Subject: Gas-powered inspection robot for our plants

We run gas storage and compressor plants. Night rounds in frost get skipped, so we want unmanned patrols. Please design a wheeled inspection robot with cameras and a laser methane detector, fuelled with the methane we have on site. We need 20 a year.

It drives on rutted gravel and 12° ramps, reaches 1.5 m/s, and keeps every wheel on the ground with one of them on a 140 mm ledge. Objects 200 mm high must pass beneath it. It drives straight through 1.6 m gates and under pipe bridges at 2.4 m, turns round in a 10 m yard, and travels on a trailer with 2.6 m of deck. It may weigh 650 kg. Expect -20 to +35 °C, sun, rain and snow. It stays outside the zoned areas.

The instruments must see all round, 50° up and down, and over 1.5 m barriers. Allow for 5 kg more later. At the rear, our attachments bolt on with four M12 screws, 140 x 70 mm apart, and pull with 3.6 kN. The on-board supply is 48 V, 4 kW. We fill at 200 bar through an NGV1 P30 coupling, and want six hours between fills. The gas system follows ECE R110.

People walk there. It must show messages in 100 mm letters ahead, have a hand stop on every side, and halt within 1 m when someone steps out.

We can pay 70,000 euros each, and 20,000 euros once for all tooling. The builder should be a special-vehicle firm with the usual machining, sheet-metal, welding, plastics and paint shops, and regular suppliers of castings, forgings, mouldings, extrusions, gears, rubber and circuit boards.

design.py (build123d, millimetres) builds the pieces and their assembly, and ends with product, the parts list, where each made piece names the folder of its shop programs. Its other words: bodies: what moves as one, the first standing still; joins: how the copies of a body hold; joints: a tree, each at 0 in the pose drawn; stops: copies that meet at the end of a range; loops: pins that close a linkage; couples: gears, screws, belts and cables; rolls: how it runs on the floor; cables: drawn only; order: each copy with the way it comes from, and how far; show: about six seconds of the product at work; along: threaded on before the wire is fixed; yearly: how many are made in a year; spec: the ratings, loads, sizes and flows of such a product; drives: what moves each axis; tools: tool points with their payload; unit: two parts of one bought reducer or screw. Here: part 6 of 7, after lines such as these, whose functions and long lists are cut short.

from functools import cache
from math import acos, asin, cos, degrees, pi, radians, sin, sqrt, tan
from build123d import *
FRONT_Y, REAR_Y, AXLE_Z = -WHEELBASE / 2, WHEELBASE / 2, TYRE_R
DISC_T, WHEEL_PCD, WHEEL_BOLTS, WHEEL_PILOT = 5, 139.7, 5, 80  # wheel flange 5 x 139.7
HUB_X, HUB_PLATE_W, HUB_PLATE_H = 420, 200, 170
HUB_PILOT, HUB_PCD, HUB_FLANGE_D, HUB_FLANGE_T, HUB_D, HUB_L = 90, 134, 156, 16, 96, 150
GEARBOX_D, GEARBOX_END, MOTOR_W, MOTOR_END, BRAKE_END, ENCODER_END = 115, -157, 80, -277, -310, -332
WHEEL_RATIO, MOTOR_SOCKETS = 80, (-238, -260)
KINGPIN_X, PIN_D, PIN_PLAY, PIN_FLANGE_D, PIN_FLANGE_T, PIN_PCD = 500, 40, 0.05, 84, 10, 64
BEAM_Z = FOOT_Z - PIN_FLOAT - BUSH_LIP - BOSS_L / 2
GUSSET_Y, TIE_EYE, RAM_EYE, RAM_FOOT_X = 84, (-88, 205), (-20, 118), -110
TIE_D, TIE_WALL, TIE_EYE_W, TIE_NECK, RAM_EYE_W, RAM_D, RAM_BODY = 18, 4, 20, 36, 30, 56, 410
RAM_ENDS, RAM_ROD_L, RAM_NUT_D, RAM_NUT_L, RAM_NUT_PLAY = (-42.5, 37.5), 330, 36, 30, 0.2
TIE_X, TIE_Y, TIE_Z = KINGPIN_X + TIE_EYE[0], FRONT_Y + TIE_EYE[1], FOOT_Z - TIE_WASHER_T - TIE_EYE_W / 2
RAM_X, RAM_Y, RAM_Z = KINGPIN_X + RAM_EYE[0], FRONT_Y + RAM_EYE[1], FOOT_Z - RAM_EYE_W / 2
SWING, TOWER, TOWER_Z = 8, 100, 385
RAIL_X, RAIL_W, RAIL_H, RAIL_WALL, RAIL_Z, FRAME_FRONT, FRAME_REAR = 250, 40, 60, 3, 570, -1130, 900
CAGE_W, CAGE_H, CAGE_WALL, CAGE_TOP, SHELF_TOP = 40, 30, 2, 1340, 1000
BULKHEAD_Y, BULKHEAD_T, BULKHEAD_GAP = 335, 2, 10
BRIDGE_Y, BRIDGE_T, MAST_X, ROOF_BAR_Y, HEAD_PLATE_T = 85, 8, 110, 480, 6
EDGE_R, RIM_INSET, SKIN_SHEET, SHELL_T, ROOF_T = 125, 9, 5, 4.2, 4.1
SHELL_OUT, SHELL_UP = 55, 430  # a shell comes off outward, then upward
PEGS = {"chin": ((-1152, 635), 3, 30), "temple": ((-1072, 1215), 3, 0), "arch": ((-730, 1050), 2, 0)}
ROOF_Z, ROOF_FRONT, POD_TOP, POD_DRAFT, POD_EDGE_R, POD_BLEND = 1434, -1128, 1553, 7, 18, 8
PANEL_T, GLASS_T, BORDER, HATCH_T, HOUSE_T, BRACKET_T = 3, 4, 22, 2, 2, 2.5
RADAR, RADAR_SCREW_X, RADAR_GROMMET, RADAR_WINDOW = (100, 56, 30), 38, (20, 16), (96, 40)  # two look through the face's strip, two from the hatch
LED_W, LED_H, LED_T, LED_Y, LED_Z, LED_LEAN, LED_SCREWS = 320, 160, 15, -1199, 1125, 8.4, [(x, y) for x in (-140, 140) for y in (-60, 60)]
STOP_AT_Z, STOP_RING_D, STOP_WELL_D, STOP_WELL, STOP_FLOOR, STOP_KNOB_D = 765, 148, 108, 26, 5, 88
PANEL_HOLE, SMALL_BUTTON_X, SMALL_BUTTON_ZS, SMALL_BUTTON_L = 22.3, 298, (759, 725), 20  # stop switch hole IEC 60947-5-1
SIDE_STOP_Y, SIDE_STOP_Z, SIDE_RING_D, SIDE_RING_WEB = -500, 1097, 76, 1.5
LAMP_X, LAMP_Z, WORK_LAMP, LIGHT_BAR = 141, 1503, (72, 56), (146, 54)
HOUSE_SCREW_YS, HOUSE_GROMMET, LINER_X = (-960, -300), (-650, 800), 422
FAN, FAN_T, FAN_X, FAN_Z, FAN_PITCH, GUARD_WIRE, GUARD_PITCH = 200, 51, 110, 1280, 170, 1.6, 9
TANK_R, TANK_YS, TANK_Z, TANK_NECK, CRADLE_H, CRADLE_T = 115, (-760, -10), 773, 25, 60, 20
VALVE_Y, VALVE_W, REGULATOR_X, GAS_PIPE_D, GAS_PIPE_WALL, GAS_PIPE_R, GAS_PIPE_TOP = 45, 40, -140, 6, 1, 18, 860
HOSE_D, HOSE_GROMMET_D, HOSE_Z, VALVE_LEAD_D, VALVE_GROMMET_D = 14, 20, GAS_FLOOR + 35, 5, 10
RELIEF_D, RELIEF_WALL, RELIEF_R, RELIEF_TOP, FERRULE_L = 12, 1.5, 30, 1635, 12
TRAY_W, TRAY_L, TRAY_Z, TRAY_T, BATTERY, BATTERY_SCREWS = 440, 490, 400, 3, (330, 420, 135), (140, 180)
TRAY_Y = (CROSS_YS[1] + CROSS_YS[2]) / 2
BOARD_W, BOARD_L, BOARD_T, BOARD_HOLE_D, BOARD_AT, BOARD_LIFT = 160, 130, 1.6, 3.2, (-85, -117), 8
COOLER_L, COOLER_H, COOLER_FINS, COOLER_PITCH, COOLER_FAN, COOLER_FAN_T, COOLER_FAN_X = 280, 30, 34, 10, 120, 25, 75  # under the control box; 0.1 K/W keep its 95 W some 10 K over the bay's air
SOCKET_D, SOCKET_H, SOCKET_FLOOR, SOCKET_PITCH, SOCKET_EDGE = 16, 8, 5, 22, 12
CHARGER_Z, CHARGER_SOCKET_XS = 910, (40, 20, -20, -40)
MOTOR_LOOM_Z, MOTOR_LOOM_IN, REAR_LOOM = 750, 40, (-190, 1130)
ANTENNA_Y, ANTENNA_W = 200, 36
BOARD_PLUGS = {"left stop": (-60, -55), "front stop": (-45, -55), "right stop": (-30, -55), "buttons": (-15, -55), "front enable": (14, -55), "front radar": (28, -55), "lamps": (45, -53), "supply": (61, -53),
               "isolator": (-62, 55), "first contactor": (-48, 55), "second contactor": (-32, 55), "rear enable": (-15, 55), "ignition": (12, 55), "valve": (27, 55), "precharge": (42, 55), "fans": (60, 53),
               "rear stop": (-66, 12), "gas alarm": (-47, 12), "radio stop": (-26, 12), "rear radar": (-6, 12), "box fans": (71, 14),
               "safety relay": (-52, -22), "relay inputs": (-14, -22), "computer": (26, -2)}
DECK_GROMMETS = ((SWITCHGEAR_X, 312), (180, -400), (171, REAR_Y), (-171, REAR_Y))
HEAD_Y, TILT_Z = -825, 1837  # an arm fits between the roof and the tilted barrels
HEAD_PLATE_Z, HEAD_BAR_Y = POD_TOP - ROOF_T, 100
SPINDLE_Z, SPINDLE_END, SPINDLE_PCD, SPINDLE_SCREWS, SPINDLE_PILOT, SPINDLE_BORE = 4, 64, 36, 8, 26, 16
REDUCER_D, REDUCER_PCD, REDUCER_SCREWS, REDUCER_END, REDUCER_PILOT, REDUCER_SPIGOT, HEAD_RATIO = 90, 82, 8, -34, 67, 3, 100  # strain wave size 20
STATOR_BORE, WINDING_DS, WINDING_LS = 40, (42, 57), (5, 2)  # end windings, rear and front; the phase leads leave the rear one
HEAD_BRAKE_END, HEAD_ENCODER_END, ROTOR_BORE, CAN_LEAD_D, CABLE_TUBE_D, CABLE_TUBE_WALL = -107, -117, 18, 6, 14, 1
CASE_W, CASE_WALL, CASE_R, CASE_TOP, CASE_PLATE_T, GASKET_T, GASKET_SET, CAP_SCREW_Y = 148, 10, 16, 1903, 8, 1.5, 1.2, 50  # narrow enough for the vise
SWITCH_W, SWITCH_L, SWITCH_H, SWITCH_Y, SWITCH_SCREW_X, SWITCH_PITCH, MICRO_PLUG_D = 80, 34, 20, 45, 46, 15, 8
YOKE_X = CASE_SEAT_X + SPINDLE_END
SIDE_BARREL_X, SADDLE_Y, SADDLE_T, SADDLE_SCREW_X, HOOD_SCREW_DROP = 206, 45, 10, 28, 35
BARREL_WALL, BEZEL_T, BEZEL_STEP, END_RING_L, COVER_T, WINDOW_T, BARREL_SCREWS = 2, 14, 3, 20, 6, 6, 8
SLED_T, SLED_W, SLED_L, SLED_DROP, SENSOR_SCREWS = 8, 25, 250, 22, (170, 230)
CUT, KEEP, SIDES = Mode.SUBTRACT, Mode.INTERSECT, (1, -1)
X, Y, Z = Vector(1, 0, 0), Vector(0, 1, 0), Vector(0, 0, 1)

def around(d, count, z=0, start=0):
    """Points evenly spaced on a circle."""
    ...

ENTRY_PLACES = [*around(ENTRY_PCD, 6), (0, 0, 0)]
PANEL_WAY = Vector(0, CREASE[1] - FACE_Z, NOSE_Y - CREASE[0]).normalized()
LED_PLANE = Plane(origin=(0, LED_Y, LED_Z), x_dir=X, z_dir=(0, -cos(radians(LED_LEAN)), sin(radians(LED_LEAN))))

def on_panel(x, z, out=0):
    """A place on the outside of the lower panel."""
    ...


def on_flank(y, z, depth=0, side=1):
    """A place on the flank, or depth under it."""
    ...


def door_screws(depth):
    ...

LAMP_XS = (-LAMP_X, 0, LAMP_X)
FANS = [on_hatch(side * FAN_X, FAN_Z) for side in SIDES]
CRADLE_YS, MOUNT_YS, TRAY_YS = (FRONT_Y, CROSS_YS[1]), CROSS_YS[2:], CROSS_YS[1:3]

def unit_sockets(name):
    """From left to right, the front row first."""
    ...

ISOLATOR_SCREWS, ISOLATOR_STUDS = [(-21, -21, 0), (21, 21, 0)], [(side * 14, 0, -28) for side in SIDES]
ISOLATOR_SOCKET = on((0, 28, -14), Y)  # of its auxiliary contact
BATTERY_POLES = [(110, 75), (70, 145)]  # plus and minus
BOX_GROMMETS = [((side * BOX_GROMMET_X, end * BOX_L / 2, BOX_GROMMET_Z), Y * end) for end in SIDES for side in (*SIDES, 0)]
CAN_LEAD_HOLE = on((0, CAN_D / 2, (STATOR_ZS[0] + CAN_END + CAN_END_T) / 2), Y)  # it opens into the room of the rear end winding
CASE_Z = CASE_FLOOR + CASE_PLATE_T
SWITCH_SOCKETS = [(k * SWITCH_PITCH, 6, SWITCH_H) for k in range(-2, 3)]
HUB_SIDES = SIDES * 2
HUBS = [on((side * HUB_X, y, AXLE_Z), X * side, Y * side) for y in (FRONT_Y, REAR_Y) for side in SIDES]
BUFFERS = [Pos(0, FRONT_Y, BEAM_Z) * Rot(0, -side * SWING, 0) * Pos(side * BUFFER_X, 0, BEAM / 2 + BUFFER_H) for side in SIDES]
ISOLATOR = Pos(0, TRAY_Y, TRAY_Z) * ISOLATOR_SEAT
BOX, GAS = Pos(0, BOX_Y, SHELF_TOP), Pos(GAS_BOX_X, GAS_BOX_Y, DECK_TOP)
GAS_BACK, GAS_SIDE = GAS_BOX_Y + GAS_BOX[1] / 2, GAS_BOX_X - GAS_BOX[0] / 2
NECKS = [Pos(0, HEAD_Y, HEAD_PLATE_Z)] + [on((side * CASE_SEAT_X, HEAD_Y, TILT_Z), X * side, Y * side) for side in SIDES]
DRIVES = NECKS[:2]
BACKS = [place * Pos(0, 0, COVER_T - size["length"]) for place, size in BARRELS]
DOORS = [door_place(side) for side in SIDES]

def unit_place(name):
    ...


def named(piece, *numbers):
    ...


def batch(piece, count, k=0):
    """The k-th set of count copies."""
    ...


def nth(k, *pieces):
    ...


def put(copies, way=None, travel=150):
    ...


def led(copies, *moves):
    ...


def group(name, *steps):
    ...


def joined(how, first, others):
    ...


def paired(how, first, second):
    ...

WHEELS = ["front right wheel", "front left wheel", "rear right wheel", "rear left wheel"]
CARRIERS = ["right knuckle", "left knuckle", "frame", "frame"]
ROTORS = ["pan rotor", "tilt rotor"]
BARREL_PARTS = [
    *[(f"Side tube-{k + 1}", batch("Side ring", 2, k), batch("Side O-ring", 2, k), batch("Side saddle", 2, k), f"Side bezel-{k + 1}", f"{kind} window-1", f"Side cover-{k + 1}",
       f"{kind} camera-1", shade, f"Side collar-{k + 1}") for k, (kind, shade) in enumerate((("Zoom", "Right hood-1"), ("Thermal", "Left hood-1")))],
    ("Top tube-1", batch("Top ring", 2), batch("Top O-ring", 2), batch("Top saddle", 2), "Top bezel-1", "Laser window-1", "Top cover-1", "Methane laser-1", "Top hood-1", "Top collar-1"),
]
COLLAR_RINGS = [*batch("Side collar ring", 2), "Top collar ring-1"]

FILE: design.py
def hub_fixed(k):
    return (nth(k, "Hub plate", "Hub dowel", "Hub housing", "Hub seal", "Wheel gearbox", "Wheel motor", "Wheel brake", "Wheel encoder")
            + batch("Bearing cup", 2, k) + batch("Hub screw", 4, k) + batch("Housing screw", 4, k))


def neck_fixed(k):
    return nth(k, "Neck", "Head bearing outer", "Head seal") + batch("Neck screw", 4, k)


BODIES = {
    "frame": ["Rail-1"],
    "front axle": ["Axle beam-1", "Ram lug-1", "Ram pin-1", "Ram pin nut-1", *batch("Beam cap", 2), *batch("Axle boss", 3), *batch("Grease nipple", 3), *batch("Bush", 6)],
    **{CARRIERS[k]: nth(k, "Knuckle foot", "Kingpin", "Kingpin cap", "Tie rod pin", "Tie rod nut", "Rod end ball") + batch("Tie washer", 2, k) + batch("Kingpin screw", 3, k)
       + batch("Knuckle gusset", 2, k) + batch("Pin screw", 4, k) + hub_fixed(k) + ["Ram pin-2", "Ram pin nut-2"] * (k == 0) for k in (0, 1)},
    "tie rod": ["Tie rod-1", *batch("Rod end", 2), *batch("Jam nut", 2)],
    "ram case": ["Steering ram-1"],
    "ram rod": ["Steering ram rod-1"],
    **{wheel: nth(k, "Wheel shaft", "Lock nut", "Gearbox shaft", "Bearing spacer", "Rim", "Tyre") + batch("Bearing cone", 2, k) + batch("Wheel bolt", WHEEL_BOLTS, k) for k, wheel in enumerate(WHEELS)},
    **{f"{wheel} rotor": nth(k, "Wheel motor rotor") for k, wheel in enumerate(WHEELS)},
    "turret": nth(0, "Drive spindle", "Head bearing inner", "Reducer output", "Cable tube", "Slip ring rotor", "Case floor", "Head case", "Case gasket", "Case cap", "Rating plate", "Name plate")
    + batch("Pan screw", SPINDLE_SCREWS) + batch("Cap screw", 4) + neck_fixed(1) + neck_fixed(2) + nth(1, "Reducer housing", "Head stator", "Motor can", "Head brake", "Head servo drive")
    + batch("Reducer screw", REDUCER_SCREWS, 1) + batch("Brake screw", 3) + nth(1, "Bearing shield", "Wave spring") + batch("Rotor bearing outer", 2, 1) + nth(0, "Spindle dowel") + batch("Diamond pin", 2) + batch("Neck drum", 2)
    + nth(0, "Head switch", "Access gasket", "Access cover") + batch("Switch screw", 2) + batch("Access screw", 10) + batch("Plate rivet", 4),
    "barrels": ["Head bearing inner-3", *nth(0, "Yoke", "Yoke brace", "Barrel base", "Barrel plate", "Idle spindle"), *nth(1, "Drive spindle", "Head bearing inner", "Reducer output", "Cable tube")]
    + [copy for parts in BARREL_PARTS for part in parts for copy in ([part] if isinstance(part, str) else part)] + COLLAR_RINGS + nth(1, "Spindle dowel") + batch("Diamond pin", 2, 1)
    + [copy for piece, count in (("Tilt screw", SPINDLE_SCREWS), ("Idle screw", SPINDLE_SCREWS), ("Lead sleeve", 2), ("Bezel screw", 3 * BARREL_SCREWS), ("Cover screw", 3 * BARREL_SCREWS), ("Sled", 3),
                                 ("Sled screw", 6), ("Instrument screw", 6), ("Gland", 2), ("Breather", 1), ("Hood screw", 12), ("Saddle screw", 8), ("Base screw", 4), ("Brace screw", 4))
       for copy in batch(piece, count)],
    **{rotor: nth(k, "Wave generator", "Rotor shaft", "Head rotor", "Brake disc", "Encoder disc") + batch("Rotor bearing inner", 2, k) + batch("Disc screw", 2, k) for k, rotor in enumerate(ROTORS)},
}

RAILS, SHELLS, SILLS = batch("Rail", 2), ["Right shell-1", "Left shell-1"], ["Right sill-1", "Left sill-1"]
SILL_BEADS, SEAM_SEALS, BRACKETS = ["Right sill bead-1", "Left sill bead-1"], ["Right seam seal-1", "Left seam seal-1"], ("Middle bracket", "Rear bracket")
STAYS, LIP_SEALS = [[[f"{side} {name} {kind}-1" for name in names] for side in ("Right", "Left")] for kind, names in (("stay", PEGS), ("seal", ("nose", "tail")))]
MEMBERS = [*batch("Cross member", 4), "Pivot member-1"]
JOINS = [
    # MIG fillets on the steel frame and the axle; the beads are not drawn
    *joined("weld", RAILS, [*MEMBERS, *batch("Deck bearer", 2), *batch("Rear bridge", 2), "Implement plate-1"]),
    *joined("weld", "Pivot tower-1", ["Pivot member-1", *batch("Pivot cheek", 2)]), *joined("weld", batch("Pivot cheek", 2), batch("Buffer plate", 2)),
    *joined("weld", batch("Rear bridge", 2), named("Hub plate", 3, 4) + batch("Bridge web", 2)), *paired("weld", RAILS, batch("Bridge web", 2)),
    *[join for k in (0, 1) for join in joined("weld", nth(k, "Rail", "Top rail"), [*batch("Post", 4, k), f"Post-{k + 9}"])],
    *joined("weld", "Cage bar-1", named("Post", 2, 6)), *joined("weld", "Cage bar-2", named("Post", 3, 7)), *joined("weld", named("Cage bar", 3, 4, 5, 6), batch("Top rail", 2)),
    *[join for k in range(3) for join in joined("weld", [f"Cage bar-{k + 3}", "Head plate-1" if k < 2 else "Roof plate-1"], batch("Mast", 2, k))],
    *joined("weld", "Axle beam-1", [*batch("Beam cap", 2), *batch("Axle boss", 3), "Ram lug-1"]),
    *paired("weld", batch("Knuckle foot", 2), batch("Hub plate", 2)),
    *[join for k in (0, 1) for join in joined("weld", nth(k, "Knuckle foot", "Hub plate"), batch("Knuckle gusset", 2, k))],
    *[join for k, member in enumerate(MEMBERS) for join in joined("weld", member, batch("Crush sleeve", 2, k))],
    *[[RAILS[k // 3], f"Crush sleeve-{k + 11}", "weld"] for k in range(6)],
    # TIG on aluminium and stainless steel
    *joined("weld", batch("Face cheek", 2), ["Face frame-1", "Lower panel-1", "Display carrier-1", "Camera bar-1", "Radar bar-1"]), *joined("weld", "Hatch-1", ["Cowl duct-1", "Intake duct-1", "Fan visor-1"]),
    *paired("weld", batch("Wheel house", 2), batch("Arch liner", 2)),
    *joined("weld", "Gas box-1", ["Gas box front-1", "Gas box back-1", "Filler plate-1"]), ["Gas box lid-1", "Vent stack-1", "weld"], *joined("weld", "Control box-1", batch("Control box end", 2)),
    *joined("weld", "Exhaust pipe-1", ["Exhaust flange-1", "Exhaust bellows-1"]), *joined("weld", "Tail pipe-1", ["Exhaust bellows-1", "Exhaust stay-1", "Spark arrester-1"]),
    ["Exhaust lagging-1", "Tail pipe-1", "tie"], ["Head case-1", "Case floor-1", "weld"],
    *[join for tube, rings, _, saddles, *_ in BARREL_PARTS for join in joined("weld", tube, rings + saddles)],
    *[join for k in range(3) for join in joined("press", f"Axle boss-{k + 1}", batch("Bush", 2, k))],
    *[join for k in range(4) for join in joined("press", f"Hub housing-{k + 1}", batch("Bearing cup", 2, k) + nth(k, "Hub seal"))],
    *paired("press", batch("Wheel shaft", 4), named("Bearing cone", 1, 3, 5, 7)), *paired("press", batch("Hub plate", 4), batch("Hub dowel", 4)), *paired("press", batch("Neck", 3), batch("Head seal", 3)),
    *[join for k in (0, 1) for join in joined("press", f"Rotor shaft-{k + 1}", batch("Rotor bearing inner", 2, k)) + joined("press", f"Drive spindle-{k + 1}", nth(k, "Spindle dowel") + batch("Diamond pin", 2, k))],
    *joined("press", "Head case-1", batch("Plate rivet", 4)), ["Relief pipe-1", "Relief cap-1", "press"],
    *paired("press", [*batch("Drive spindle", 2), "Idle spindle-1"], batch("Head bearing inner", 3)),
    *joined("press", "Yoke-1", batch("Lead sleeve", 2)), *joined("press", "Control box-1", batch("Board standoff", 6)),
    # rivet nuts are drawn without the bulge that setting raises behind the wall
    *[join for k in (0, 1) for join in joined("crimp", SILLS[k], batch("Sill nut", 3, k)) + joined("crimp", f"Deck bearer-{k + 1}", batch("Bearer nut", 2, k))],
    *[join for k in (0, 1) for piece, count, tube in (("Face nut", 3, f"Post-{4 * k + 1}"), ("Hatch nut", 3, f"Post-{4 * k + 4}"), ("Bulkhead nut", 3, f"Post-{k + 9}"), ("Shell nut", 2, f"Top rail-{k + 1}"),
                                                      ("Box nut", 2, f"Cage bar-{k + 1}"), ("Tray nut", 2, f"Cross member-{k + 2}")) for join in joined("crimp", tube, batch(piece, count, k))],
    *[join for k in (0, 1) for j, tube in enumerate((f"Post-{4 * k + 2}", RAILS[k])) for join in joined("crimp", tube, batch("House nut", 2, 2 * k + j))],
    *joined("crimp", "Control box-1", batch("Lid nut", 8)), *joined("crimp", "Control box end-1", named("Lid nut", 9, 10)), *joined("crimp", "Control box end-2", named("Lid nut", 11, 12)),
    *joined("crimp", "Gas box-1", batch("Gas lid nut", 4)), *joined("crimp", "Gas box back-1", named("Gas lid nut", 5, 6)), *joined("crimp", "Gas box front-1", named("Gas lid nut", 7, 8)),
    *joined("crimp", "Roof-1", batch("Service nut", 8)), *joined("crimp", "Deck-1", batch("Deck nut", 24)), *joined("crimp", "Cage bar-6", named("Bulkhead nut", 7, 8)),
    *paired("crimp", batch("Hatch bracket", 2), named("Hatch nut", 7, 8)), *[join for k in (0, 1) for join in joined("crimp", f"Door frame-{k + 1}", batch("Door nut", 4, k))],
    *paired("snap", named("Face cheek", 1, 1, 2, 2), batch("Cheek grommet", 4)), *paired("snap", batch("Wheel house", 2), batch("Arch grommet", 2)),
    *[join for k in (0, 1) for join in paired("snap", STAYS[k], [*batch("Cheek grommet", 2, k), f"Arch grommet-{k + 1}"])],
    *joined("snap", "Bulkhead-1", batch("Bulkhead grommet", 6)), ["Gas box-1", "Spindle grommet-1", "snap"],
    *joined("snap", "Radar bar-1", batch("Radar grommet", 2)), *joined("snap", "Hatch-1", batch("Hatch grommet", 2)),
    *joined("snap", "Gas box back-1", ["Hose grommet-1", "Valve grommet-1"]), ["Roof-1", "Stack grommet-1", "snap"],
    *joined("snap", "Deck-1", batch("Deck grommet", 4)), *paired("snap", named("Control box end", 1, 1, 1, 2, 2, 2), batch("Box grommet", 6)), *paired("snap", batch("Wheel house", 2), batch("House grommet", 2)),
    *joined("crimp", "Gas pipe-1", ["Cylinder valve-1", "Gas regulator-1"]), ["Relief pipe-1", "Cylinder valve-1", "crimp"],  # ferrule fittings
    *joined("clamp", "Gas cylinder-1", batch("Strap lining", 2)),
    # retaining compound in the head, silicone on its windows, polyurethane on covers; the face glazing lies on 1 mm foam tape, drawn without thickness
    *[join for k in (0, 1) for join in joined("glue", f"Rotor shaft-{k + 1}", nth(k, "Wave generator", "Head rotor"))], *paired("glue", named("Neck", 2, 3), batch("Neck drum", 2)),
    *paired("glue", batch("Motor can", 2), batch("Head stator", 2)), *paired("glue", batch("Reducer output", 2), batch("Cable tube", 2)), ["Cable tube-1", "Slip ring rotor-1", "glue"],
    *[join for *_, front, window, _, instrument, _, ring in BARREL_PARTS for join in paired("glue", [front, instrument], [window, ring])],
    *paired("glue", batch("Strap", 2), batch("Strap lining", 2)), *paired("glue", batch("Cradle", 2), batch("Cradle lining", 2)),
    *joined("glue", "Head case-1", ["Rating plate-1", "Name plate-1"]), ["Top tube-1", "Barrel plate-1", "glue"], ["Gas box front-1", "Dome seal-1", "glue"], ["Vent stack-1", "Stack cowl-1", "glue"],
    *joined("glue", "Face frame-1", ["Face surround-1", "Face window-1", "Camera window-1", "Face seal-1"]), ["Face window-1", "Face strip-1", "glue"], ["Hatch-1", "Hatch seal-1", "glue"],
    *joined("glue", "Lower panel-1", ["Front stop ring-1", "Stop well-1"]), ["Top rail-1", "Antenna-1", "glue"],
    *joined("glue", "Roof-1", ["Brow bead-1", "Vent hood-1", *SEAM_SEALS]), *joined("glue", "Brow bead-1", ["Brow bracket-1", "Brow-1"]),
    *joined("glue", "Generator set-1", ["Cowl seal-1", "Intake seal-1"]), *paired("glue", batch("Door frame", 2), batch("Door seal", 2)),
    *[join for k in (0, 1) for join in joined("glue", SHELLS[k], [SILL_BEADS[k], *batch("Bracket bead", 2, k), *STAYS[k], *LIP_SEALS[k], f"Door frame-{k + 1}"])
      + paired("glue", nth(k, *BRACKETS), batch("Bracket bead", 2, k))],
    *paired("glue", SILLS, SILL_BEADS),
]

PAN_AT, TILT_AT = (0, HEAD_Y, HEAD_PLATE_Z), (0, HEAD_Y, TILT_Z)


def hinge(name, carrier, moves, point, axis, **more):
    return {"name": name, "type": "hinge", "on": carrier, "moves": moves, "at": tuple(point), "axis": tuple(axis), **more}


JOINTS = [
    hinge("axle swing", "frame", "front axle", (0, FRONT_Y, BEAM_Z), Y, range=[-SWING, SWING], holds_by="load"),
    hinge("ram swivel", "front axle", "ram case", (RAM_FOOT_X, RAM_Y, RAM_Z), Z),
    {"name": "steering", "type": "slide", "on": "ram case", "moves": "ram rod", "at": (RAM_FOOT_X + RAM_BODY, RAM_Y, RAM_Z), "axis": (1, 0, 0), "range": list(RAM_ENDS)},
    hinge("right kingpin", "front axle", "right knuckle", (KINGPIN_X, FRONT_Y, BEAM_Z), Z),
    hinge("left kingpin", "front axle", "left knuckle", (-KINGPIN_X, FRONT_Y, BEAM_Z), Z),
    hinge("tie rod eye", "right knuckle", "tie rod", (TIE_X, TIE_Y, TIE_Z), Z),
    *[hinge(wheel, CARRIERS[k], wheel, (HUBS[k] * Pos(0, 0, HUB_L / 2)).position, X) for k, wheel in enumerate(WHEELS)],
    *[hinge(f"{wheel} rotor", CARRIERS[k], f"{wheel} rotor", (HUBS[k] * Pos(0, 0, GEARBOX_END)).position, X) for k, wheel in enumerate(WHEELS)],
    hinge("pan", "frame", "turret", PAN_AT, Z, range=[-180, 180]),
    hinge("pan rotor", "frame", "pan rotor", (0, HEAD_Y, HEAD_PLATE_Z + REDUCER_END), Z),
    hinge("tilt", "turret", "barrels", TILT_AT, X, range=[-60, 60]),
    hinge("tilt rotor", "turret", "tilt rotor", (CASE_W / 2 + REDUCER_END, HEAD_Y, TILT_Z), X),
]


def hub_steps(k):
    """A hub goes on its plate with screws of its own. A split ring behind the shaft's flange presses the seal home."""
    out, cups, cones = X * HUB_SIDES[k], batch("Bearing cup", 2, k), batch("Bearing cone", 2, k)
    return [
        group(f"hub {k + 1}", put(nth(k, "Hub housing")), put(cups[0], out, 60), put(cups[1], -out, 90),
              group(f"shaft {k + 1}", put(nth(k, "Wheel shaft")), put(nth(k, "Hub seal"), -out, 170), put(cones[0], -out, 160), put(nth(k, "Bearing spacer"), -out, 140)),
              put(f"@shaft {k + 1}", out, 170), put(cones[1], -out, 90), put(nth(k, "Lock nut"), -out, 70)),
        put(nth(k, "Hub dowel"), out, 30), put(f"@hub {k + 1}", out, 200) if k > 1 else led(f"@hub {k + 1}", out * 15, Z * 220), put(batch("Housing screw", 4, k), -out, 40),
    ]


def motor_steps(k):
    """A gear motor goes on, and comes off, with its hub and axle in place."""
    side, screws = HUB_SIDES[k], batch("Hub screw", 4, k)
    inward, drive = X * -side, nth(k, "Wheel gearbox", "Gearbox shaft", "Wheel motor", "Wheel motor rotor", "Wheel brake", "Wheel encoder")
    if k > 1:
        return [led(drive, inward * 40, Z * -220), led(screws, inward * 370, Z * -300)]
    return [led(drive, inward * 35, Y * -700), led(screws[::3], inward * 45, Y * side * 700), led(screws[1:3], inward * 45, Y * -side * 700)]


def knuckle_steps(k):
    return [
        group(CARRIERS[k], put(nth(k, "Knuckle foot")), put(nth(k, "Hub plate"), Z), put(batch("Knuckle gusset", 2, k), Z), put(nth(k, "Kingpin"), Z, 320), put(batch("Pin screw", 4, k), Z, 200), *hub_steps(k)),
        put(f"@{CARRIERS[k]}", Z), put(nth(k, "Kingpin cap"), -Z, 30), put(batch("Kingpin screw", 3, k), -Z, 40),
    ]


def rod_end_steps(k):
    return [group(f"rod end {k + 1}", put(nth(k, "Rod end", "Rod end ball")), put(nth(k, "Jam nut"), X * -SIDES[k], 40)), put(f"@rod end {k + 1}", X * SIDES[k], 40)]


def neck_steps(k, out):
    """The bearing is pressed on its spindle, both slide into the neck, and the seal comes last; the first two necks also get their drive."""
    steps = [put(nth(k, "Neck")), group(f"spindle {k + 1}", put(nth(k, "Drive spindle") if k < 2 else "Idle spindle-1"), put(nth(k, "Head bearing outer", "Head bearing inner"), out, 40)),
             put(f"@spindle {k + 1}", out, 70), put(nth(k, "Head seal"), out, 30)]
    if k < 2:
        front, rear = [nth(2 * k + n, "Rotor bearing outer", "Rotor bearing inner") for n in (0, 1)]
        steps += [
            put(nth(2 * k, "Diamond pin"), -out, 30), put(nth(k, "Reducer housing", "Reducer output", "Wave generator"), -out, 30), put(nth(k, "Cable tube"), -out, 60),
            group(f"motor {k + 1}", put(nth(k, "Motor can")), put(nth(k, "Head stator"), out, 50),
                  group(f"rotor {k + 1}", put(nth(k, "Rotor shaft")), put(nth(k, "Head rotor"), -out, 70), put(front, out, 40), put(rear, -out, 40)),
                  put(f"@rotor {k + 1}", out, 90), put(nth(k, "Wave spring"), out, 40), put(nth(k, "Bearing shield"), out, 40)),
            put(f"@motor {k + 1}", -out, 110), put(batch("Reducer screw", REDUCER_SCREWS, k), -out, 90),
            put(nth(k, "Head brake", "Brake disc"), -out, 40), put(nth(k, "Head servo drive", "Encoder disc"), -out, 20), put(batch("Disc screw", 2, k), DRIVES[k].x_axis.direction, 40),
            *[put(["Slip ring-1", "Slip ring rotor-1"], -out, 20)] * (k == 0), put(batch(("Slip ring screw", "Brake screw")[k], 3), -out, 60),
        ]
    return group(f"neck {k + 1}", *steps)


def barrel_steps(k):
    tube, rings, seals, saddles, front, window, _, _, shade, _ = BARREL_PARTS[k]
    return group(
        f"barrel {k + 1}", put(tube), put(rings[0], -Y, 30), put(rings[1], Y, 30), put(saddles, -Z, 60), *[put("Barrel plate-1", -Z, 30)] * (k == 2), put(seals[0], -Y, 20), put(seals[1], Y, 20),
        group(f"bezel {k + 1}", put(front), put(window, Y, 20)), put(f"@bezel {k + 1}", -Y, 30), put(batch("Bezel screw", BARREL_SCREWS, k), -Y, 30),
        put(shade, Z), put(batch("Hood screw", 2, 2 * k), X, 20), put(batch("Hood screw", 2, 2 * k + 1), -X, 20))


def sled_steps(k):
    """The leads are fed, plug first, through gland, sleeve and spindle while the barrel's back is open."""
    *_, cover, instrument, _, centring = BARREL_PARTS[k]
    return [group(f"sled {k + 1}", put(nth(k, "Sled")), put(instrument, Z, 60), put(batch("Instrument screw", 2, k), -Z, 20), put(centring, -Y, 30), put(COLLAR_RINGS[k], -Y, 20),
                  put(cover, Y, 20), put(batch("Sled screw", 2, k), Y, 20), put(f"Gland-{k}" if k else "Breather-1", Y, 20)),
            put(f"@sled {k + 1}", Y, 450), put(batch("Cover screw", BARREL_SCREWS, k), Y, 40)]


def house_steps(k):
    out = X * SIDES[k]
    return [group(f"wheel house {k + 1}", put(nth(k, "Wheel house")), put(nth(k, "Arch liner"), out), put(nth(k, "House grommet", "Arch grommet"), out, 20)),
            put(f"@wheel house {k + 1}", out, 400), put(batch("House screw", 4, k), out, 30)]


def shell_steps(k):
    """Fuses and contactors lie behind the right door, filler and handwheel behind the left. A whole shell pulls off its pegs after three bolts, a knob over its door and a knob inside the hatch."""
    out, normal, door = X * SIDES[k], on_flank(SIDE_STOP_Y, SIDE_STOP_Z, 0, SIDES[k]).z_axis.direction, -DOORS[k].y_axis.direction
    screws = [(4 * k + n, (DOORS[k] * seat).z_axis.direction) for n, seat in enumerate(door_screws(0))]
    reaches = [(out * -60, Y * 200, Z * -250, out * 300), (Y * 300,)]
    return [
        group(f"shell {k + 1}", put(SHELLS[k]), put([SILL_BEADS[k], *batch("Bracket bead", 2, k), *LIP_SEALS[k]], -out, 200), put(STAYS[k], -out, 200),
              group(f"door frame {k + 1}", put(nth(k, "Door frame")), *[put(nth(n, "Door nut"), way, 20) for n, way in screws], put(nth(k, "Door seal"), door, 40)), put(f"@door frame {k + 1}", -out, 200),
              group(f"sill {k + 1}", put(SILLS[k]), put(batch("Sill nut", 3, k), -Z, 20)), put(f"@sill {k + 1}", -out, 250), put(nth(k, *BRACKETS), -out, 200),
              put(nth(k, "Side stop ring"), normal, 40), put(nth(k, "Side stop button"), normal, 50), put(nth(k + 1, "Stop contacts"), -normal, 200)),
        led(f"@shell {k + 1}", out * SHELL_OUT, Z * SHELL_UP, out * 250), put(batch("Sill bolt", 3, k), -Z, 90),
        *[led(nth(2 * k + n, piece), Z * 20, *reach) for n, reach in enumerate(reaches) for piece in ("Shell washer", "Shell knob")],
        put(nth(k, "Side door"), door, 40), *[put(nth(n, "Door screw"), way, 25) for n, way in screws],
    ]


LED_WAY, FAN_WAY = LED_PLANE.z_dir, FANS[0].z_axis.direction
ORDER = [
    put("Rail-1"), put(MEMBERS + batch("Deck bearer", 2), Z), put("Rail-2", -X), put(batch("Crush sleeve", 16), Z), put("Pivot tower-1", -Z), put("Pivot cheek-1", Y), put(batch("Buffer plate", 2), -Y), put("Pivot cheek-2", -Y),
    put(batch("Rear bridge", 2), -Z), put(batch("Bridge web", 2), -Z), put("Hub plate-3", X), put("Hub plate-4", -X), put("Implement plate-1", Y), put(batch("Post", 10), Z), put(batch("Cage bar", 2), Z, 400),
    put(batch("Top rail", 2), Z), put(named("Cage bar", 3, 4, 5, 6), Z), put(batch("Mast", 6), Z), put(["Head plate-1", "Roof plate-1"], Z),
    *[step for k, seat in enumerate(BUFFERS) for step in (put(nth(k, "Swing buffer"), -seat.z_axis.direction, 60), put(batch("Buffer nut", 2, k), seat.z_axis.direction, 30))],
    *[put(batch("Face nut", 3, k) + batch("House nut", 4, k), X * side, 20) for k, side in enumerate(SIDES)],
    put(batch("Hatch nut", 6) + batch("Bulkhead nut", 6), Y, 20), put(batch("Shell nut", 4) + batch("Box nut", 4) + batch("Bearer nut", 4) + named("Bulkhead nut", 7, 8), Z, 20), put(batch("Tray nut", 4), -Z, 20),

    group("deck", put("Deck-1"), put(batch("Deck grommet", 4), -Z, 20), put(batch("Deck nut", 24), Z, 20)),
    led("@deck", Z * 12, Y * -2100), put(batch("Deck bolt", 2), -Z, 100), put(batch("Lock nut M8", 2), Z, 40),
    group("gas box", put("Gas box-1"), put(["Gas box front-1", "Gas box back-1"], Z, 260), put("Filler plate-1", -X, 40), put(batch("Gas lid nut", 8), Z, 20),
          put(["Hose grommet-1", "Valve grommet-1"], Y, 40), put("Dome seal-1", -Y, 40), put("Spindle grommet-1", -X, 40)),
    put("@gas box", Z, 800), put("Gas regulator-1", Z, 800), put(batch("Gas box screw", 6), Z, 260), put("Gas filler-1", -X, 60), led("Filler nut-1", X * 30, Z * 80),
    *[step for k in (0, 1) for step in (group(f"cradle {k + 1}", put(nth(k, "Cradle")), put(nth(k, "Cradle lining"), Z, 60)), led(f"@cradle {k + 1}", Z * 120, Y * -1000))],
    group("cylinder", put("Gas cylinder-1"), put("Cylinder valve-1", Y, 40)), led("@cylinder", Z, Y * -1300),
    put(batch("Strap bolt", 4), -Z, 200), put(named("Lock nut M8", 3, 4, 5, 6), Z, 70),
    *[step for k in (1, 0) for step in (group(f"strap {k + 1}", put(nth(k, "Strap")), put(nth(k, "Strap lining"), -Z, 220)), led(f"@strap {k + 1}", Z * 50, Y * -1000))],
    put(batch("Strap nut", 4), Z, 40), put("Valve handwheel-1", -X, 260), put("Stem screw-1", Z), put("Gas pipe-1", Z, 900), led("Relief pipe-1", X * (FERRULE_L + 3), Z * 600), put("Gas box seal-1", Z, 800),
    group("gas lid", put("Gas box lid-1"), put("Vent stack-1", Z, 20)), put("@gas lid", Z, 800), put(batch("Gas lid screw", 8), Z, 30),
    put([*batch("Wheel controller", 2), "Brake resistor-1", *batch("Contactor", 2), *batch("Bus bar", 2), "Precharge resistor-1", "Precharge relay-1", "Drive converter-1", "Main fuse-1"], Z), put(batch("Deck unit screw", 22), Z, 80),
    put("Bulkhead-1", X, 720), put(batch("Bulkhead screw", 6) + batch("Bulkhead grommet", 6), Y, 20), put("Upper bulkhead-1", Z, 260), put(named("Bulkhead screw", 7, 8), Z, 30),
    put(batch("Engine mount", 4), Z, 1000), put(batch("Mount washer", 4), -Z, 100), put(batch("Mount bolt", 4), -Z, 100), led("Generator set-1", Z * 5, Y * 600), put(batch("Engine screw", 4), Z, 40),
    group("exhaust", put("Exhaust pipe-1"), put("Exhaust flange-1", -Y, 20), put("Exhaust bellows-1", -Z, 20), put("Tail pipe-1", -Z, 20), put("Spark arrester-1", -Z, 20), put("Exhaust stay-1", Y, 40),
          {**put("Exhaust lagging-1"), "in_place": "wound"}),
    put("Exhaust gasket-1", Y, 200), led("@exhaust", Y * 5, Z * 240, Y * 250), put(batch("Exhaust screw", 4), Y, 40), put(named("Exhaust screw", 5, 6), Z, 40),
    group("battery", put("Battery tray-1"), put("Isolator-1", -X, 50), put(batch("Isolator screw", 2), X, 20), put("Battery-1", Z, 200), put(batch("Battery screw", 4), -Z, 20)), put("@battery", -Z, 330), put(batch("Tray screw", 4), -Z, 200),
    group("control box", put("Control box-1"), put(batch("Control box end", 2), Z), put(batch("Lid nut", 12), Z, 20), put(batch("Board standoff", 6), -Z, 20), put(batch("Box grommet", 3), Y, 40),
          put(batch("Box grommet", 3, 1), -Y, 40), put(["Computer-1", "Converter 24 V-1", "Converter 5 V-1", "Router-1", "Safety relay-1", "Radio stop-1", "Stop board-1"], Z),
          put("Box sink-1", -Z, 40), put(batch("Box unit screw", 12), -Z, 50), put(batch("Box fan", 2), -Z, 40), put(batch("Board screw", 6), Z)),
    led("@control box", Z * 80, Y * -1100), put(batch("Box screw", 4), Z), *[led(cover, Z * 20, Y * -1100) for cover in ("Control seal-1", "Control lid-1")], put(batch("Lid screw", 12), Z, 30),
    led("Methane sensor-1", Z * -20, Y * 500), put(batch("Sensor screw", 2), -Z, 50), put("Antenna-1", Z, 30),

    *hub_steps(2), *motor_steps(2), *hub_steps(3), *motor_steps(3),
    group("front axle", put("Axle beam-1"), put(batch("Axle boss", 2), Z), put("Axle boss-3", Y), put("Beam cap-1", X), put("Beam cap-2", -X), put("Ram lug-1", Y),
          put(named("Bush", 1, 3), Z, 50), put(named("Bush", 2, 4), -Z, 50), put("Bush-5", Y, 50), put("Bush-6", -Y, 50),
          put(batch("Grease nipple", 2), -Y, 30), put("Grease nipple-3", -Z, 30), *knuckle_steps(0), *knuckle_steps(1),
          put(["Steering ram-1", "Steering ram rod-1"], Y, 200), put("Ram pin-1", Z, 230), put("Ram pin-2", -Z, 120), put("Ram pin nut-1", -Z, 60), put("Ram pin nut-2", Z, 20),
          put(batch("Tie rod pin", 2), Z, 80), put(named("Tie washer", 1, 3), -Z, 60), group("tie rod", put("Tie rod-1"), *rod_end_steps(0), *rod_end_steps(1)), put("@tie rod", -Z),
          put(named("Tie washer", 2, 4), -Z, 40), put(batch("Tie rod nut", 2), -Z, 40)),
    put("@front axle", -Z, 400), put("Swing pin-1", -Y, 140), put(batch("Pin screw", 4, 2), -Y, 40), *motor_steps(0), *motor_steps(1),

    group("face", put(batch("Face cheek", 2)), put("Display carrier-1", LED_WAY, 100), put(["Camera bar-1", "Radar bar-1"], Y), put("Face frame-1", -Y), put("Lower panel-1", -Y),
          led(batch("Safety radar", 2), Z * -(RADAR[1] + 2), Y * 150), put(batch("Radar screw", 4) + batch("Radar grommet", 2), Y, 120),
          *[put(nth(k, "LED module"), X * SIDES[k // 2], 350) for k in range(4)], put(batch("LED screw", 16), -LED_WAY, 100), put(batch("Front camera", 2), -Y, 150), put(batch("Camera screw", 4), Y, 60),
          put("Face surround-1", -Y), put(["Face window-1", "Camera window-1"], -Y), put("Face strip-1", -Y), put("Face seal-1", Y, 50), put(["Front stop ring-1", *batch("Panel button", 2)], PANEL_WAY, 60),
          put(batch("Button nut", 2), -PANEL_WAY), put("Stop well-1", -PANEL_WAY), put("Front stop button-1", PANEL_WAY, 80), put("Stop contacts-1", -PANEL_WAY)),
    put("@face", -Y, 200), *[put(batch("Face screw", 3, k) + batch("Cheek grommet", 2, k), X * side, 120) for k, side in enumerate(SIDES)], *house_steps(0), *house_steps(1),
    group("roof", put("Roof-1"), put([*batch("Service nut", 8), "Stack grommet-1"], Z, 20), put(SEAM_SEALS, -Z, 60), put("Vent hood-1", Y, 200), put("Brow bead-1", -Y, 80),
          group("brow", put("Brow bracket-1"), put("Brow-1", -Y), put(batch("Brow screw", 4), Y, 60), put([*batch("Work lamp", 2), "Light bar-1"], -Y, 100),
                put(batch("Lamp sink", 3), Y, 60), put(batch("Lamp screw", 6), Y, 70)), put("@brow", -Y, 100)),
    put("@roof", Z, 250), put(batch("Roof washer", 6), Z, 20), put(batch("Roof screw", 6), Z, 30), put("Stack cowl-1", Z, 80), put("Relief cap-1", Z, 30),

    neck_steps(0, Z), put("@neck 1", Z, 180), put(batch("Neck screw", 4), Z, 70), put(["Spindle dowel-1", "Diamond pin-2"], Z, 20),
    group("case", put("Case floor-1"), put("Head case-1", Z), put(["Rating plate-1", "Name plate-1"], -Y, 20), put(batch("Plate rivet", 4), -Y, 20), put("Head switch-1", Z, 300), put(batch("Switch screw", 2), Z, 300)),
    put("@case", Z), put(batch("Pan screw", SPINDLE_SCREWS), Z, 380),
    *[step for k, out in ((1, X), (2, -X)) for step in (neck_steps(k, out), put(f"@neck {k + 1}", out, 130), put(batch("Neck screw", 4, k), out, 70), put(f"Neck drum-{k}", out, 70))],
    put("Case gasket-1", Z, 30), put("Case cap-1", Z, 30), put(batch("Cap screw", 4), Z, 30),
    group("yoke", put("Yoke-1"), put("Yoke brace-1", -Z, 200), put(batch("Brace screw", 2), X, 30), put(batch("Brace screw", 2, 1), -X, 30), put("Barrel base-1", Z, 20),
          barrel_steps(2), put("@barrel 3", Z, 50), put(batch("Base screw", 4), -Z, 200), *sled_steps(2)),
    put("@yoke", Z, 200), put(["Spindle dowel-2", "Diamond pin-4"], X, 130),
    put([*batch("Tilt screw", SPINDLE_SCREWS), "Lead sleeve-1"], X, 130), put([*batch("Idle screw", SPINDLE_SCREWS), "Lead sleeve-2"], -X, 130),
    # each barrel's lead is fed through its spindle and plugged into the switch before the case's back is closed
    *[step for k in (0, 1) for step in (barrel_steps(k), put(f"@barrel {k + 1}", X * SIDES[k]), put(batch("Saddle screw", 4, k), -Z, 20), *sled_steps(k))],
    put("Access gasket-1", Y, 30), put("Access cover-1", Y, 30), put(batch("Access screw", 10), Y, 30),

    *[step for k, side in enumerate(HUB_SIDES) for step in (put(nth(k, "Rim", "Tyre"), X * side, 220), put(batch("Wheel bolt", WHEEL_BOLTS, k), X * side, 120))],
    *shell_steps(0), *shell_steps(1), put("Service seal-1", Z, 20), put("Service lid-1", Z, 20), put(batch("Service screw", 8), Z, 30), put(batch("Hatch spacer", 4), Y, 100),
    put(batch("Hatch bracket", 2), Y, 100), put(named("Hatch screw", 7, 8), Y, 100), put(named("Hatch nut", 7, 8), FAN_WAY, 20),
    group("hatch", put("Hatch-1"), put(["Cowl duct-1", "Intake duct-1"], -Y, 100), put("Fan visor-1", Y, 100), put("Hatch seal-1", -Y, 100),
          put(batch("Fan", 2), -FAN_WAY, 100), put(batch("Fan guard", 2), Y, 120), put(batch("Fan screw", 8), FAN_WAY, 20),
          put(["Rear stop ring-1", "Rear camera-1", *batch("Safety radar", 2, 1)], Y, 60), put("Rear stop button-1", Y, 60), put(["Stop contacts-4", *batch("Camera screw", 2, 2), *batch("Radar screw", 4, 1), *batch("Hatch grommet", 2)], -Y, 100)),
    put(["Cowl seal-1", "Intake seal-1"], Y, 300), put("@hatch", Y, 300), put(batch("Hatch screw", 4), Y, 20), put(named("Hatch screw", 5, 6), FAN_WAY, 20),
]

# ================================================================ wiring
BEND_RATIO = 3.4
RED, BLUE_CORE, GREY, SHEATH, ORANGE = "red rubber", "blue rubber", "grey rubber", "black rubber", "orange rubber"


def stretch(body, radius, points):
    """Points and directions along a line of corners that are rounded by radius."""
    points = [Vector(p) for p in points]
    ways = [(b - a).normalized() for a, b in zip(points, points[1:])]
    marks = [(points[0], ways[0])]
    for corner, before, after in zip(points[1:], ways, ways[1:]):
        reach = radius * tan(radians(before.get_angle(after) / 2))
        marks += [(corner - before * reach, before), (corner + after * reach, after)] if reach > 0.5 else [(corner, after)]
    return [[body, [round(v, 2) for v in point], [round(v, 4) for v in way]] for point, way in [*marks, (points[-1], ways[-1])]]


def cable(d, finish, *points, body="frame", then=None):
    """then: the body and the corners of its stretch beyond a joint."""
    return {"d": d, "finish": finish, "through": stretch(body, BEND_RATIO * d, points) + (stretch(then[0], BEND_RATIO * d, then[1:]) if then else [])}


def spot(place, *point):
    return (place * Pos(*point)).position


def riser(point, z):
    """From a terminal straight up to height z."""
    return [Vector(point), Vector(*tuple(point)[:2], z)]


def arch(d, finish, a, b, z):
    return cable(d, finish, *riser(a, z), *riser(b, z)[::-1])


def socket(name, k):
    return spot(unit_place(name), *unit_sockets(name)[k]) + Z * SOCKET_FLOOR

def plug(name):
    return spot(BOX, BOARD_AT[0] + BOARD_PLUGS[name][0], BOARD_AT[1] + BOARD_PLUGS[name][1], BOARD_LIFT + BOARD_T)


def charger(k):
    return [(CHARGER_SOCKET_XS[k], y, CHARGER_Z) for y in (MOUNT_YS[0] + 10 - SOCKET_FLOOR, 250)]


REAR_RIGHT, REAR_LEFT, REAR_MIDDLE, FRONT_RIGHT, FRONT_LEFT, FRONT_MIDDLE = range(6)


def out_of_box(start, grommet, slot, beyond=60):
    """From a socket up, and out through one of the seven places in a grommet of the control box."""
    (centre, way), (x, z, _) = BOX_GROMMETS[grommet], ENTRY_PLACES[slot]
    hole = spot(BOX, *centre) + Vector(x, 0, z)
    return [*riser(start, hole.Z), hole - way * 22, hole + way * beyond]


def front_motor_lead(k, core):
    """core 0: phases, core 1: encoder and brake. It hangs in a loop between the wheel house and the knuckle."""
    side, d, x, y = SIDES[k], (9, 7)[core], HUB_X + MOTOR_SOCKETS[core], HOUSE_GROMMET[0] - 7 * SIDES[core]
    start, lane, z = socket("front controller", 3 + side * (3 - core)), FRONT_Y - 78 - 14 * core, AXLE_Z + MOTOR_W / 2 + 8
    return cable(d, (ORANGE, SHEATH)[core], *riser(start, HOUSE_GROMMET[1] - 15 * core), (side * (190 - 20 * core), y - 110, HOUSE_GROMMET[1]), (side * (190 - 20 * core), y, HOUSE_GROMMET[1]),
                 (side * 305, y, HOUSE_GROMMET[1]), (side * 312, y, HOUSE_GROMMET[1] + 50),
                 then=(CARRIERS[k], (side * 432, y, 680), (side * 505, y + 10, 565), (side * 380, lane, 560), (side * 330, lane, z), (side * x, lane, z), (side * x, FRONT_Y - 12, z)))


def rear_motor_lead(k, core):
    side, x, z = SIDES[k], HUB_X + MOTOR_SOCKETS[core], MOTOR_LOOM_Z
    return cable((9, 7)[core], (ORANGE, SHEATH)[core], *riser(socket("rear controller", 3 + side * (3 - core)), z), (side * (x - MOTOR_LOOM_IN), 290, z), (side * (x - MOTOR_LOOM_IN), BULKHEAD_Y + 15, z),
                 *riser((side * x, REAR_Y, AXLE_Z + MOTOR_W / 2 + 16), z)[::-1])


def ram_lead(d, side, z, *route):
    """It comes down through the deck from height z."""
    x, y = DECK_GROMMETS[1]
    foot = Vector(RAM_FOOT_X + 150 + 7 * side, RAM_Y, RAM_Z + RAM_D / 2 + 13)
    return cable(d, SHEATH, *route, (route[-1].X, route[-1].Y, z), (x + 7 * side, y, z), (x + 7 * side, y, 595 - 7 * side), (foot.X, y + 30, 595 - 7 * side), (foot.X, y + 50, 520),
                 then=("ram case", foot + Z * 25, foot))


def from_tray(start, dx, dy, z, level=590):
    """From the battery's tray under the deck, and up through its grommet to height z."""
    x, y = DECK_GROMMETS[0]
    return [*riser(start, level), (x + dx, y + dy, level), (x + dx, y + dy, z)]


def down_to(name, k, z):
    return riser(socket(name, k), z)[::-1]


def link(d, finish, first, second, z):
    """From a socket of one unit to a socket of another."""
    return arch(d, finish, socket(*first), socket(*second), z)


def chopper_lead(x, z):
    """It passes the front controller's other leads at x."""
    start, end = socket("front controller", 8), socket("brake resistor", 0)
    return cable(9, ORANGE, *riser(start, z), (x, start.Y, z), (x, end.Y, z), *riser(end, z)[::-1])


def side_stop_lead(k):
    place = on_flank(SIDE_STOP_Y, SIDE_STOP_Z, SHELL_T + 42, SIDES[k])
    route, back = out_of_box(plug(("right stop", "left stop")[k]), FRONT_LEFT, 3 * k, 45), spot(place, 0, 0, -45)
    return cable(5, SHEATH, *route, (back.X, route[-1].Y, back.Z), back, place.position)


def led_point(side, row, shift, back=0):
    return spot(LED_PLANE.location, side * LED_W / 2 + shift, row * LED_H / 2, 4 - LED_T - back)


def module_leads(k):
    """Inside a head drive: from the servo drive to the stator and to the brake."""
    z, place, body = HEAD_ENCODER_END + 5, DRIVES[k], ("frame", "turret")[k]
    lead_z = CAN_LEAD_HOLE.position.Z
    return [cable(4, ORANGE, *[spot(place, 0, *p) for p in ((31, z), (55, z), (55, lead_z), (WINDING_DS[1] / 2, lead_z))], body=body),
            cable(2.5, SHEATH, *[spot(place, x, 0, h) for x, h in ((-31, z), (-45, z), (-45, z + 19), (-31, z + 19))], body=body)]


def from_slip_ring(side, z):
    """One of the two leads that rise through the pan spindle into the head case."""
    return riser(spot(NECKS[0], 0, 2.6 * side, HEAD_ENCODER_END + 8), z)


def drive_port(k, turn, out=0):
    """A socket on the rim of a ring servo drive."""
    return spot(DRIVES[k], *around(2 * (31 + out), 1, HEAD_ENCODER_END + 5, turn)[0])


def switch_port(k):
    return Vector(0, HEAD_Y + SWITCH_Y, CASE_Z - 3) + SWITCH_SOCKETS[k]


def instrument_back(k, rise=0):
    return spot(BACKS[k], 0, rise, SENSOR_SCREWS[0] - 12)


def barrel_lead(d, port, side, x, rise, *onward):
    """From the switch to the tilt axis at x, and out through that side's spindle, in which it twists."""
    start, z = switch_port(port), TILT_Z + rise
    return cable(d, SHEATH, *riser(start, start.Z + 12), (x, start.Y, TILT_Z - 30), (x, start.Y, z), (x, HEAD_Y, z), (x + side * 40, HEAD_Y, z), body="turret",
                 then=("barrels", (side * (YOKE_X - 4), HEAD_Y, z), (side * SIDE_BARREL_X, HEAD_Y, z), *onward))


def to_slip_ring(k):
    return riser(spot(NECKS[0], *around(12, 3, HEAD_ENCODER_END - 45)[k]), HEAD_LOOM_Z)[::-1]


def to_pan_drive(turn):
    return [*riser(drive_port(0, turn, 25), HEAD_LOOM_Z)[::-1], drive_port(0, turn)]


def head_supply(k):
    """From the drive converter forward under the control box."""
    start = socket("drive converter", k)
    return [*riser(start, 880 + 15 * k), (205, -420, 880 + 15 * k), (205, -700, 880 + 15 * k)]


def lamp_point(k, side, y=ROOF_FRONT):
    return (LAMP_XS[k] + 2.3 * side, y, LAMP_Z)


def button_point(k, side, back=0):
    return spot(on_panel(SMALL_BUTTON_X, SMALL_BUTTON_ZS[k]), 0, 2 * side, -SMALL_BUTTON_L - back)


def fan_lead(k, corner, back=30):
    """From a lower corner of a fan in the hatch into the engine bay."""
    return [spot(FANS[k], corner * FAN_PITCH / 2, -FAN_PITCH / 2, -FAN_T - d) for d in (0, back)]


def box_fan_lead(side, shift, ahead=30):
    return [spot(BOX, side * COOLER_FAN_X + shift, -COOLER_FAN / 2 - d, -COOLER_H - COOLER_FAN_T + 6) for d in (0, ahead)]


def radar_lead(place, shift, back):
    return [spot(place, shift, 0, z) for z in (SOCKET_H, -back)]


def to_engine_bay(start, grommet, slot, lane):
    """From a socket in the control box, in one loom through the bulkhead."""
    x, z = REAR_LOOM[0] + ENTRY_PLACES[lane][0], REAR_LOOM[1] + ENTRY_PLACES[lane][1]
    return [*out_of_box(start, grommet, slot, 45), (x, 60, z), (x, BULKHEAD_Y + 30, z)]


def to_hatch(*start):
    """On along the engine's cool side; the loom has a plug and slack at the hatch."""
    *route, (x, _, z) = to_engine_bay(*start)
    return [*route, (x, 800, z)]


def to_gas_sensor(side):
    return [(8 * side, ROOF_BAR_Y - ahead, HEAD_PLATE_Z - 20) for ahead in (70, 20)]


def to_antenna(side):
    x, y, z = 200 - 5 * side, ANTENNA_Y + 10 * side, CAGE_TOP + 8
    return [(x, 0, 1200), (x, 0, z), (x, y, z), (RAIL_X - ANTENNA_W / 2, y, z)]


POLES = [(x, TRAY_Y + y, TRAY_Z + TRAY_T + BATTERY[2] + 14) for x, y in BATTERY_POLES]
ISOLATOR_LUGS = [spot(ISOLATOR, x, 4, z - 9) for x, _, z in ISOLATOR_STUDS]
BOX_LOOM_Z, HEAD_LOOM_Z = SHELF_TOP + 102, 1270
MAIN, BRANCH = 10.5, 9  # 35 and 25 mm2
FRONT_STOP = on_panel(0, STOP_AT_Z, -PANEL_T - STOP_WELL - STOP_FLOOR - 42)
# Rails
#   48 V, 200 A: the battery, through the isolator and the fuse box. The generator (80 A) feeds the same plus pole through a 100 A fuse, so it carries the loads, and the battery's heater,
#     while a frozen battery refuses charge; without the key the robot is dead.
#   48 V for the drives, 166 A at all peaks together: 200 A fuse, two contactors in series, plus bar. Precharge relay, its fuse and the resistor lie in series across the second contactor.
#     If the controllers are not charged in 0.5 s (150 J in a short), the computer opens the relay and the first contactor; fuse and thermal cut-out back it up.
#   24 V for steering, pan and tilt, 30 A (24.5 A at all peaks together): the drive converter on the plus bar, with 10 A for each.
#   24 V for all else, 25 A (14 A drawn): the converter behind the 20 A fuse; its breakers give the stop board 8 A, the 5 V converter 6 A, and computer, router and instruments 3 A each.
#   5 V, 20 A: the third converter, for the four LED modules (16 A).
# Drivers and inputs
#   wheel motors, 21 A rated and 38 A peak: a channel of a wheel controller each, by an orange cable of 3 x 4 mm2
#   wheel brakes and encoders: that channel's brake output and encoder input, by a black cable of 10 cores
#   brake resistor, 38 A peak: the front controller's chopper, by an orange cable of 2 x 4 mm2 with a pair for the thermal switch, which stops the drives.
#     From 57 V, above the 54 V that the generator holds, it takes what all four wheels feed back while a full or frozen battery refuses charge.
#   steering ram, 5 A rated and 8 A peak, with its brake and sensor: its own driver, by one cable from the drive converter and one for CAN
#   pan and tilt motors, 8 A peak, with brakes and encoders: the ring servo drives; the pan's has its own port of the router, the tilt's a port of the head's switch
#   slip ring: two ways for the tilt drive, two for the instruments, and one Ethernet link from the router to the head's switch
#   zoom camera, thermal camera and methane laser: a port of that switch each, by a lead whose 8 mm plug passes the tilt spindles
#   front and rear cameras: a port of the router each, which also feeds them 24 V; antenna: the router and the radio stop; methane sensor, generator and wheel controllers: the computer
#   lamps (2.5 A), fans (2.5 A), lower panel button and the cylinder's pressure sender: the computer, through the stop board; the control box's fans run whenever the key is in
#   four stop buttons, radio stop and the methane sensor's alarm: both contacts of each, in two loops, to the safety relay, which also drops when the computer's heartbeat fails for 0.2 s.
#     Its channels drop one contactor and one safe-torque-off input each, the second also the precharge relay, and all brakes fall in; its third output
#     feeds gas valve and ignition. It closes again only by the upper panel button, and only while both contactors' mirror contacts show them open.
#   radars: each pair to two inputs of the safety relay. Anything that closes in within 1.5 m (stopping takes 0.7 m) drops both channels, but not the gas, until it has gone.
#   isolator: its auxiliary contact drops the safety relay before the main contact opens
CABLES = [
    arch(MAIN, RED, POLES[0], ISOLATOR_LUGS[1], 590),
    cable(MAIN, RED, *from_tray(ISOLATOR_LUGS[0], 9, 4, 730), *down_to("fuse", 4, 730)),
    cable(MAIN, BLUE_CORE, *from_tray(POLES[1], -5, 8, 780), (220, 240, 780), (220, -50, 780), *down_to("minus bar", 5, 780)),
    cable(8, RED, Vector(POLES[0]) + (9, 0, -7), *from_tray(Vector(POLES[0]) + (40, 0, -7), -9, -4, 720, 601), *down_to("fuse", 3, 720)),
    cable(8, RED, *charger(0), *down_to("fuse", 0, 860)),
    cable(8, BLUE_CORE, *charger(1), (135, 165, 850), (185, 100, 850), *down_to("minus bar", 4, 850)),
    link(MAIN, RED, ("fuse", 1), ("first contactor", 4), 740),
    link(MAIN, RED, ("first contactor", 1), ("second contactor", 4), 750),
    link(MAIN, RED, ("second contactor", 1), ("plus bar", 4), 740),
    link(4, RED, ("first contactor", 2), ("precharge relay", 1), 714),
    link(4, RED, ("precharge relay", 0), ("resistor", 0), 714),
    link(4, RED, ("resistor", 1), ("second contactor", 2), 716),
    link(5, RED, ("first contactor", 5), ("fuse", 2), 725),
    *[cable(BRANCH, colour, *riser(socket(bar, 3), z), (128, -25, z), (128, 177, z), *down_to("rear controller", k, z)) for bar, colour, k, z in (("plus bar", RED, 4, 790), ("minus bar", BLUE_CORE, 3, 815))],
    *[cable(BRANCH, colour, *riser(socket(bar, 2), z), (221, -230, z), (221, -800, z), *down_to("front controller", k, z)) for bar, colour, k, z in (("plus bar", RED, 4, 760), ("minus bar", BLUE_CORE, 3, 740))],
    link(BRANCH, RED, ("plus bar", 1), ("drive converter", 4), 770),
    link(BRANCH, BLUE_CORE, ("minus bar", 1), ("drive converter", 5), 720),
    cable(4, SHEATH, *riser(socket("second contactor", 0), 870), (140, -120, 870), *down_to("drive converter", 3, 870)),
    cable(5, RED, *out_of_box(socket("24 V converter", 6), REAR_RIGHT, 0), *down_to("fuse", 5, 960)),
    cable(5, BLUE_CORE, *out_of_box(socket("24 V converter", 5), REAR_RIGHT, 5), (115, -110, 960), *down_to("minus bar", 0, 900)),
    *[lead(k, core) for lead in (front_motor_lead, rear_motor_lead) for k in (0, 1) for core in (0, 1)],
    chopper_lead(105, 720),
    ram_lead(7, 1, 720, socket("drive converter", 0)),
    ram_lead(5, -1, 940, *out_of_box(socket("computer", 7), REAR_RIGHT, 4, 80)),

    arch(6, SHEATH, socket("24 V converter", 0), plug("supply"), BOX_LOOM_Z - 30),
    link(5, SHEATH, ("24 V converter", 2), ("computer", 2), BOX_LOOM_Z),
    link(6, SHEATH, ("24 V converter", 3), ("5 V converter", 3), BOX_LOOM_Z - 35),
    link(4, SHEATH, ("24 V converter", 4), ("router", 7), BOX_LOOM_Z),
    arch(5, GREY, socket("computer", 1), plug("computer"), BOX_LOOM_Z + 6),
    arch(7, SHEATH, socket("safety relay", 0), plug("safety relay"), BOX_LOOM_Z + 6),
    arch(5, SHEATH, socket("safety relay", 1), plug("relay inputs"), BOX_LOOM_Z - 34),
    arch(4, SHEATH, socket("radio stop", 0), plug("radio stop"), BOX_LOOM_Z - 45),
    link(5, GREY, ("computer", 3), ("router", 5), BOX_LOOM_Z + 6),
    link(5, GREY, ("5 V converter", 2), ("router", 6), BOX_LOOM_Z - 42),

    cable(5, GREY, *out_of_box(socket("computer", 0), FRONT_LEFT, 4), (-60, -800, 930), *down_to("front controller", 2, 850)),
    cable(4, SHEATH, *out_of_box(plug("front enable"), FRONT_LEFT, 6, 70), (-40, -800, 930), *down_to("front controller", 7, 830)),
    cable(5, GREY, *out_of_box(socket("computer", 5), REAR_LEFT, 4), *down_to("rear controller", 2, 930)),
    cable(4, SHEATH, *out_of_box(plug("rear enable"), REAR_LEFT, 6), *down_to("rear controller", 7, 980)),
    cable(5, GREY, *out_of_box(socket("computer", 6), REAR_LEFT, 3), *charger(3)[::-1]),
    cable(4, SHEATH, *out_of_box(plug("ignition"), REAR_LEFT, 5), *charger(2)[::-1]),
    cable(4, GREY, *to_engine_bay(socket("computer", 4), REAR_LEFT, 1, 2), *to_gas_sensor(-1)),
    cable(5, SHEATH, *to_engine_bay(plug("gas alarm"), REAR_MIDDLE, 2, 1), *to_gas_sensor(1)),
    cable(VALVE_LEAD_D, SHEATH, *out_of_box(plug("valve"), REAR_LEFT, 0), (0, GAS_BACK + 32, 950), (0, GAS_BACK + 32, TANK_Z), (0, VALVE_Y + 65, TANK_Z)),
    *[cable(5, SHEATH, *out_of_box(plug(name), REAR_RIGHT, slot), *down_to(name, 3, 930)) for name, slot in (("first contactor", 6), ("second contactor", 3))],
    cable(4, SHEATH, *out_of_box(plug("isolator"), REAR_RIGHT, 2), *from_tray(spot(ISOLATOR * ISOLATOR_SOCKET, 0, 0, SOCKET_FLOOR), -2, -12, 1000, 578)[::-1]),
    cable(4, SHEATH, *out_of_box(plug("precharge"), REAR_MIDDLE, 0, 40), (212, -10, 1000), (212, 165, 930), (212, 165, 690), *down_to("precharge relay", 2, 690)),
    cable(4, SHEATH, *to_hatch(plug("fans"), REAR_LEFT, 2, 3), *fan_lead(1, 1)[::-1]),
    cable(4, SHEATH, *fan_lead(1, -1), *fan_lead(0, 1)[::-1]),
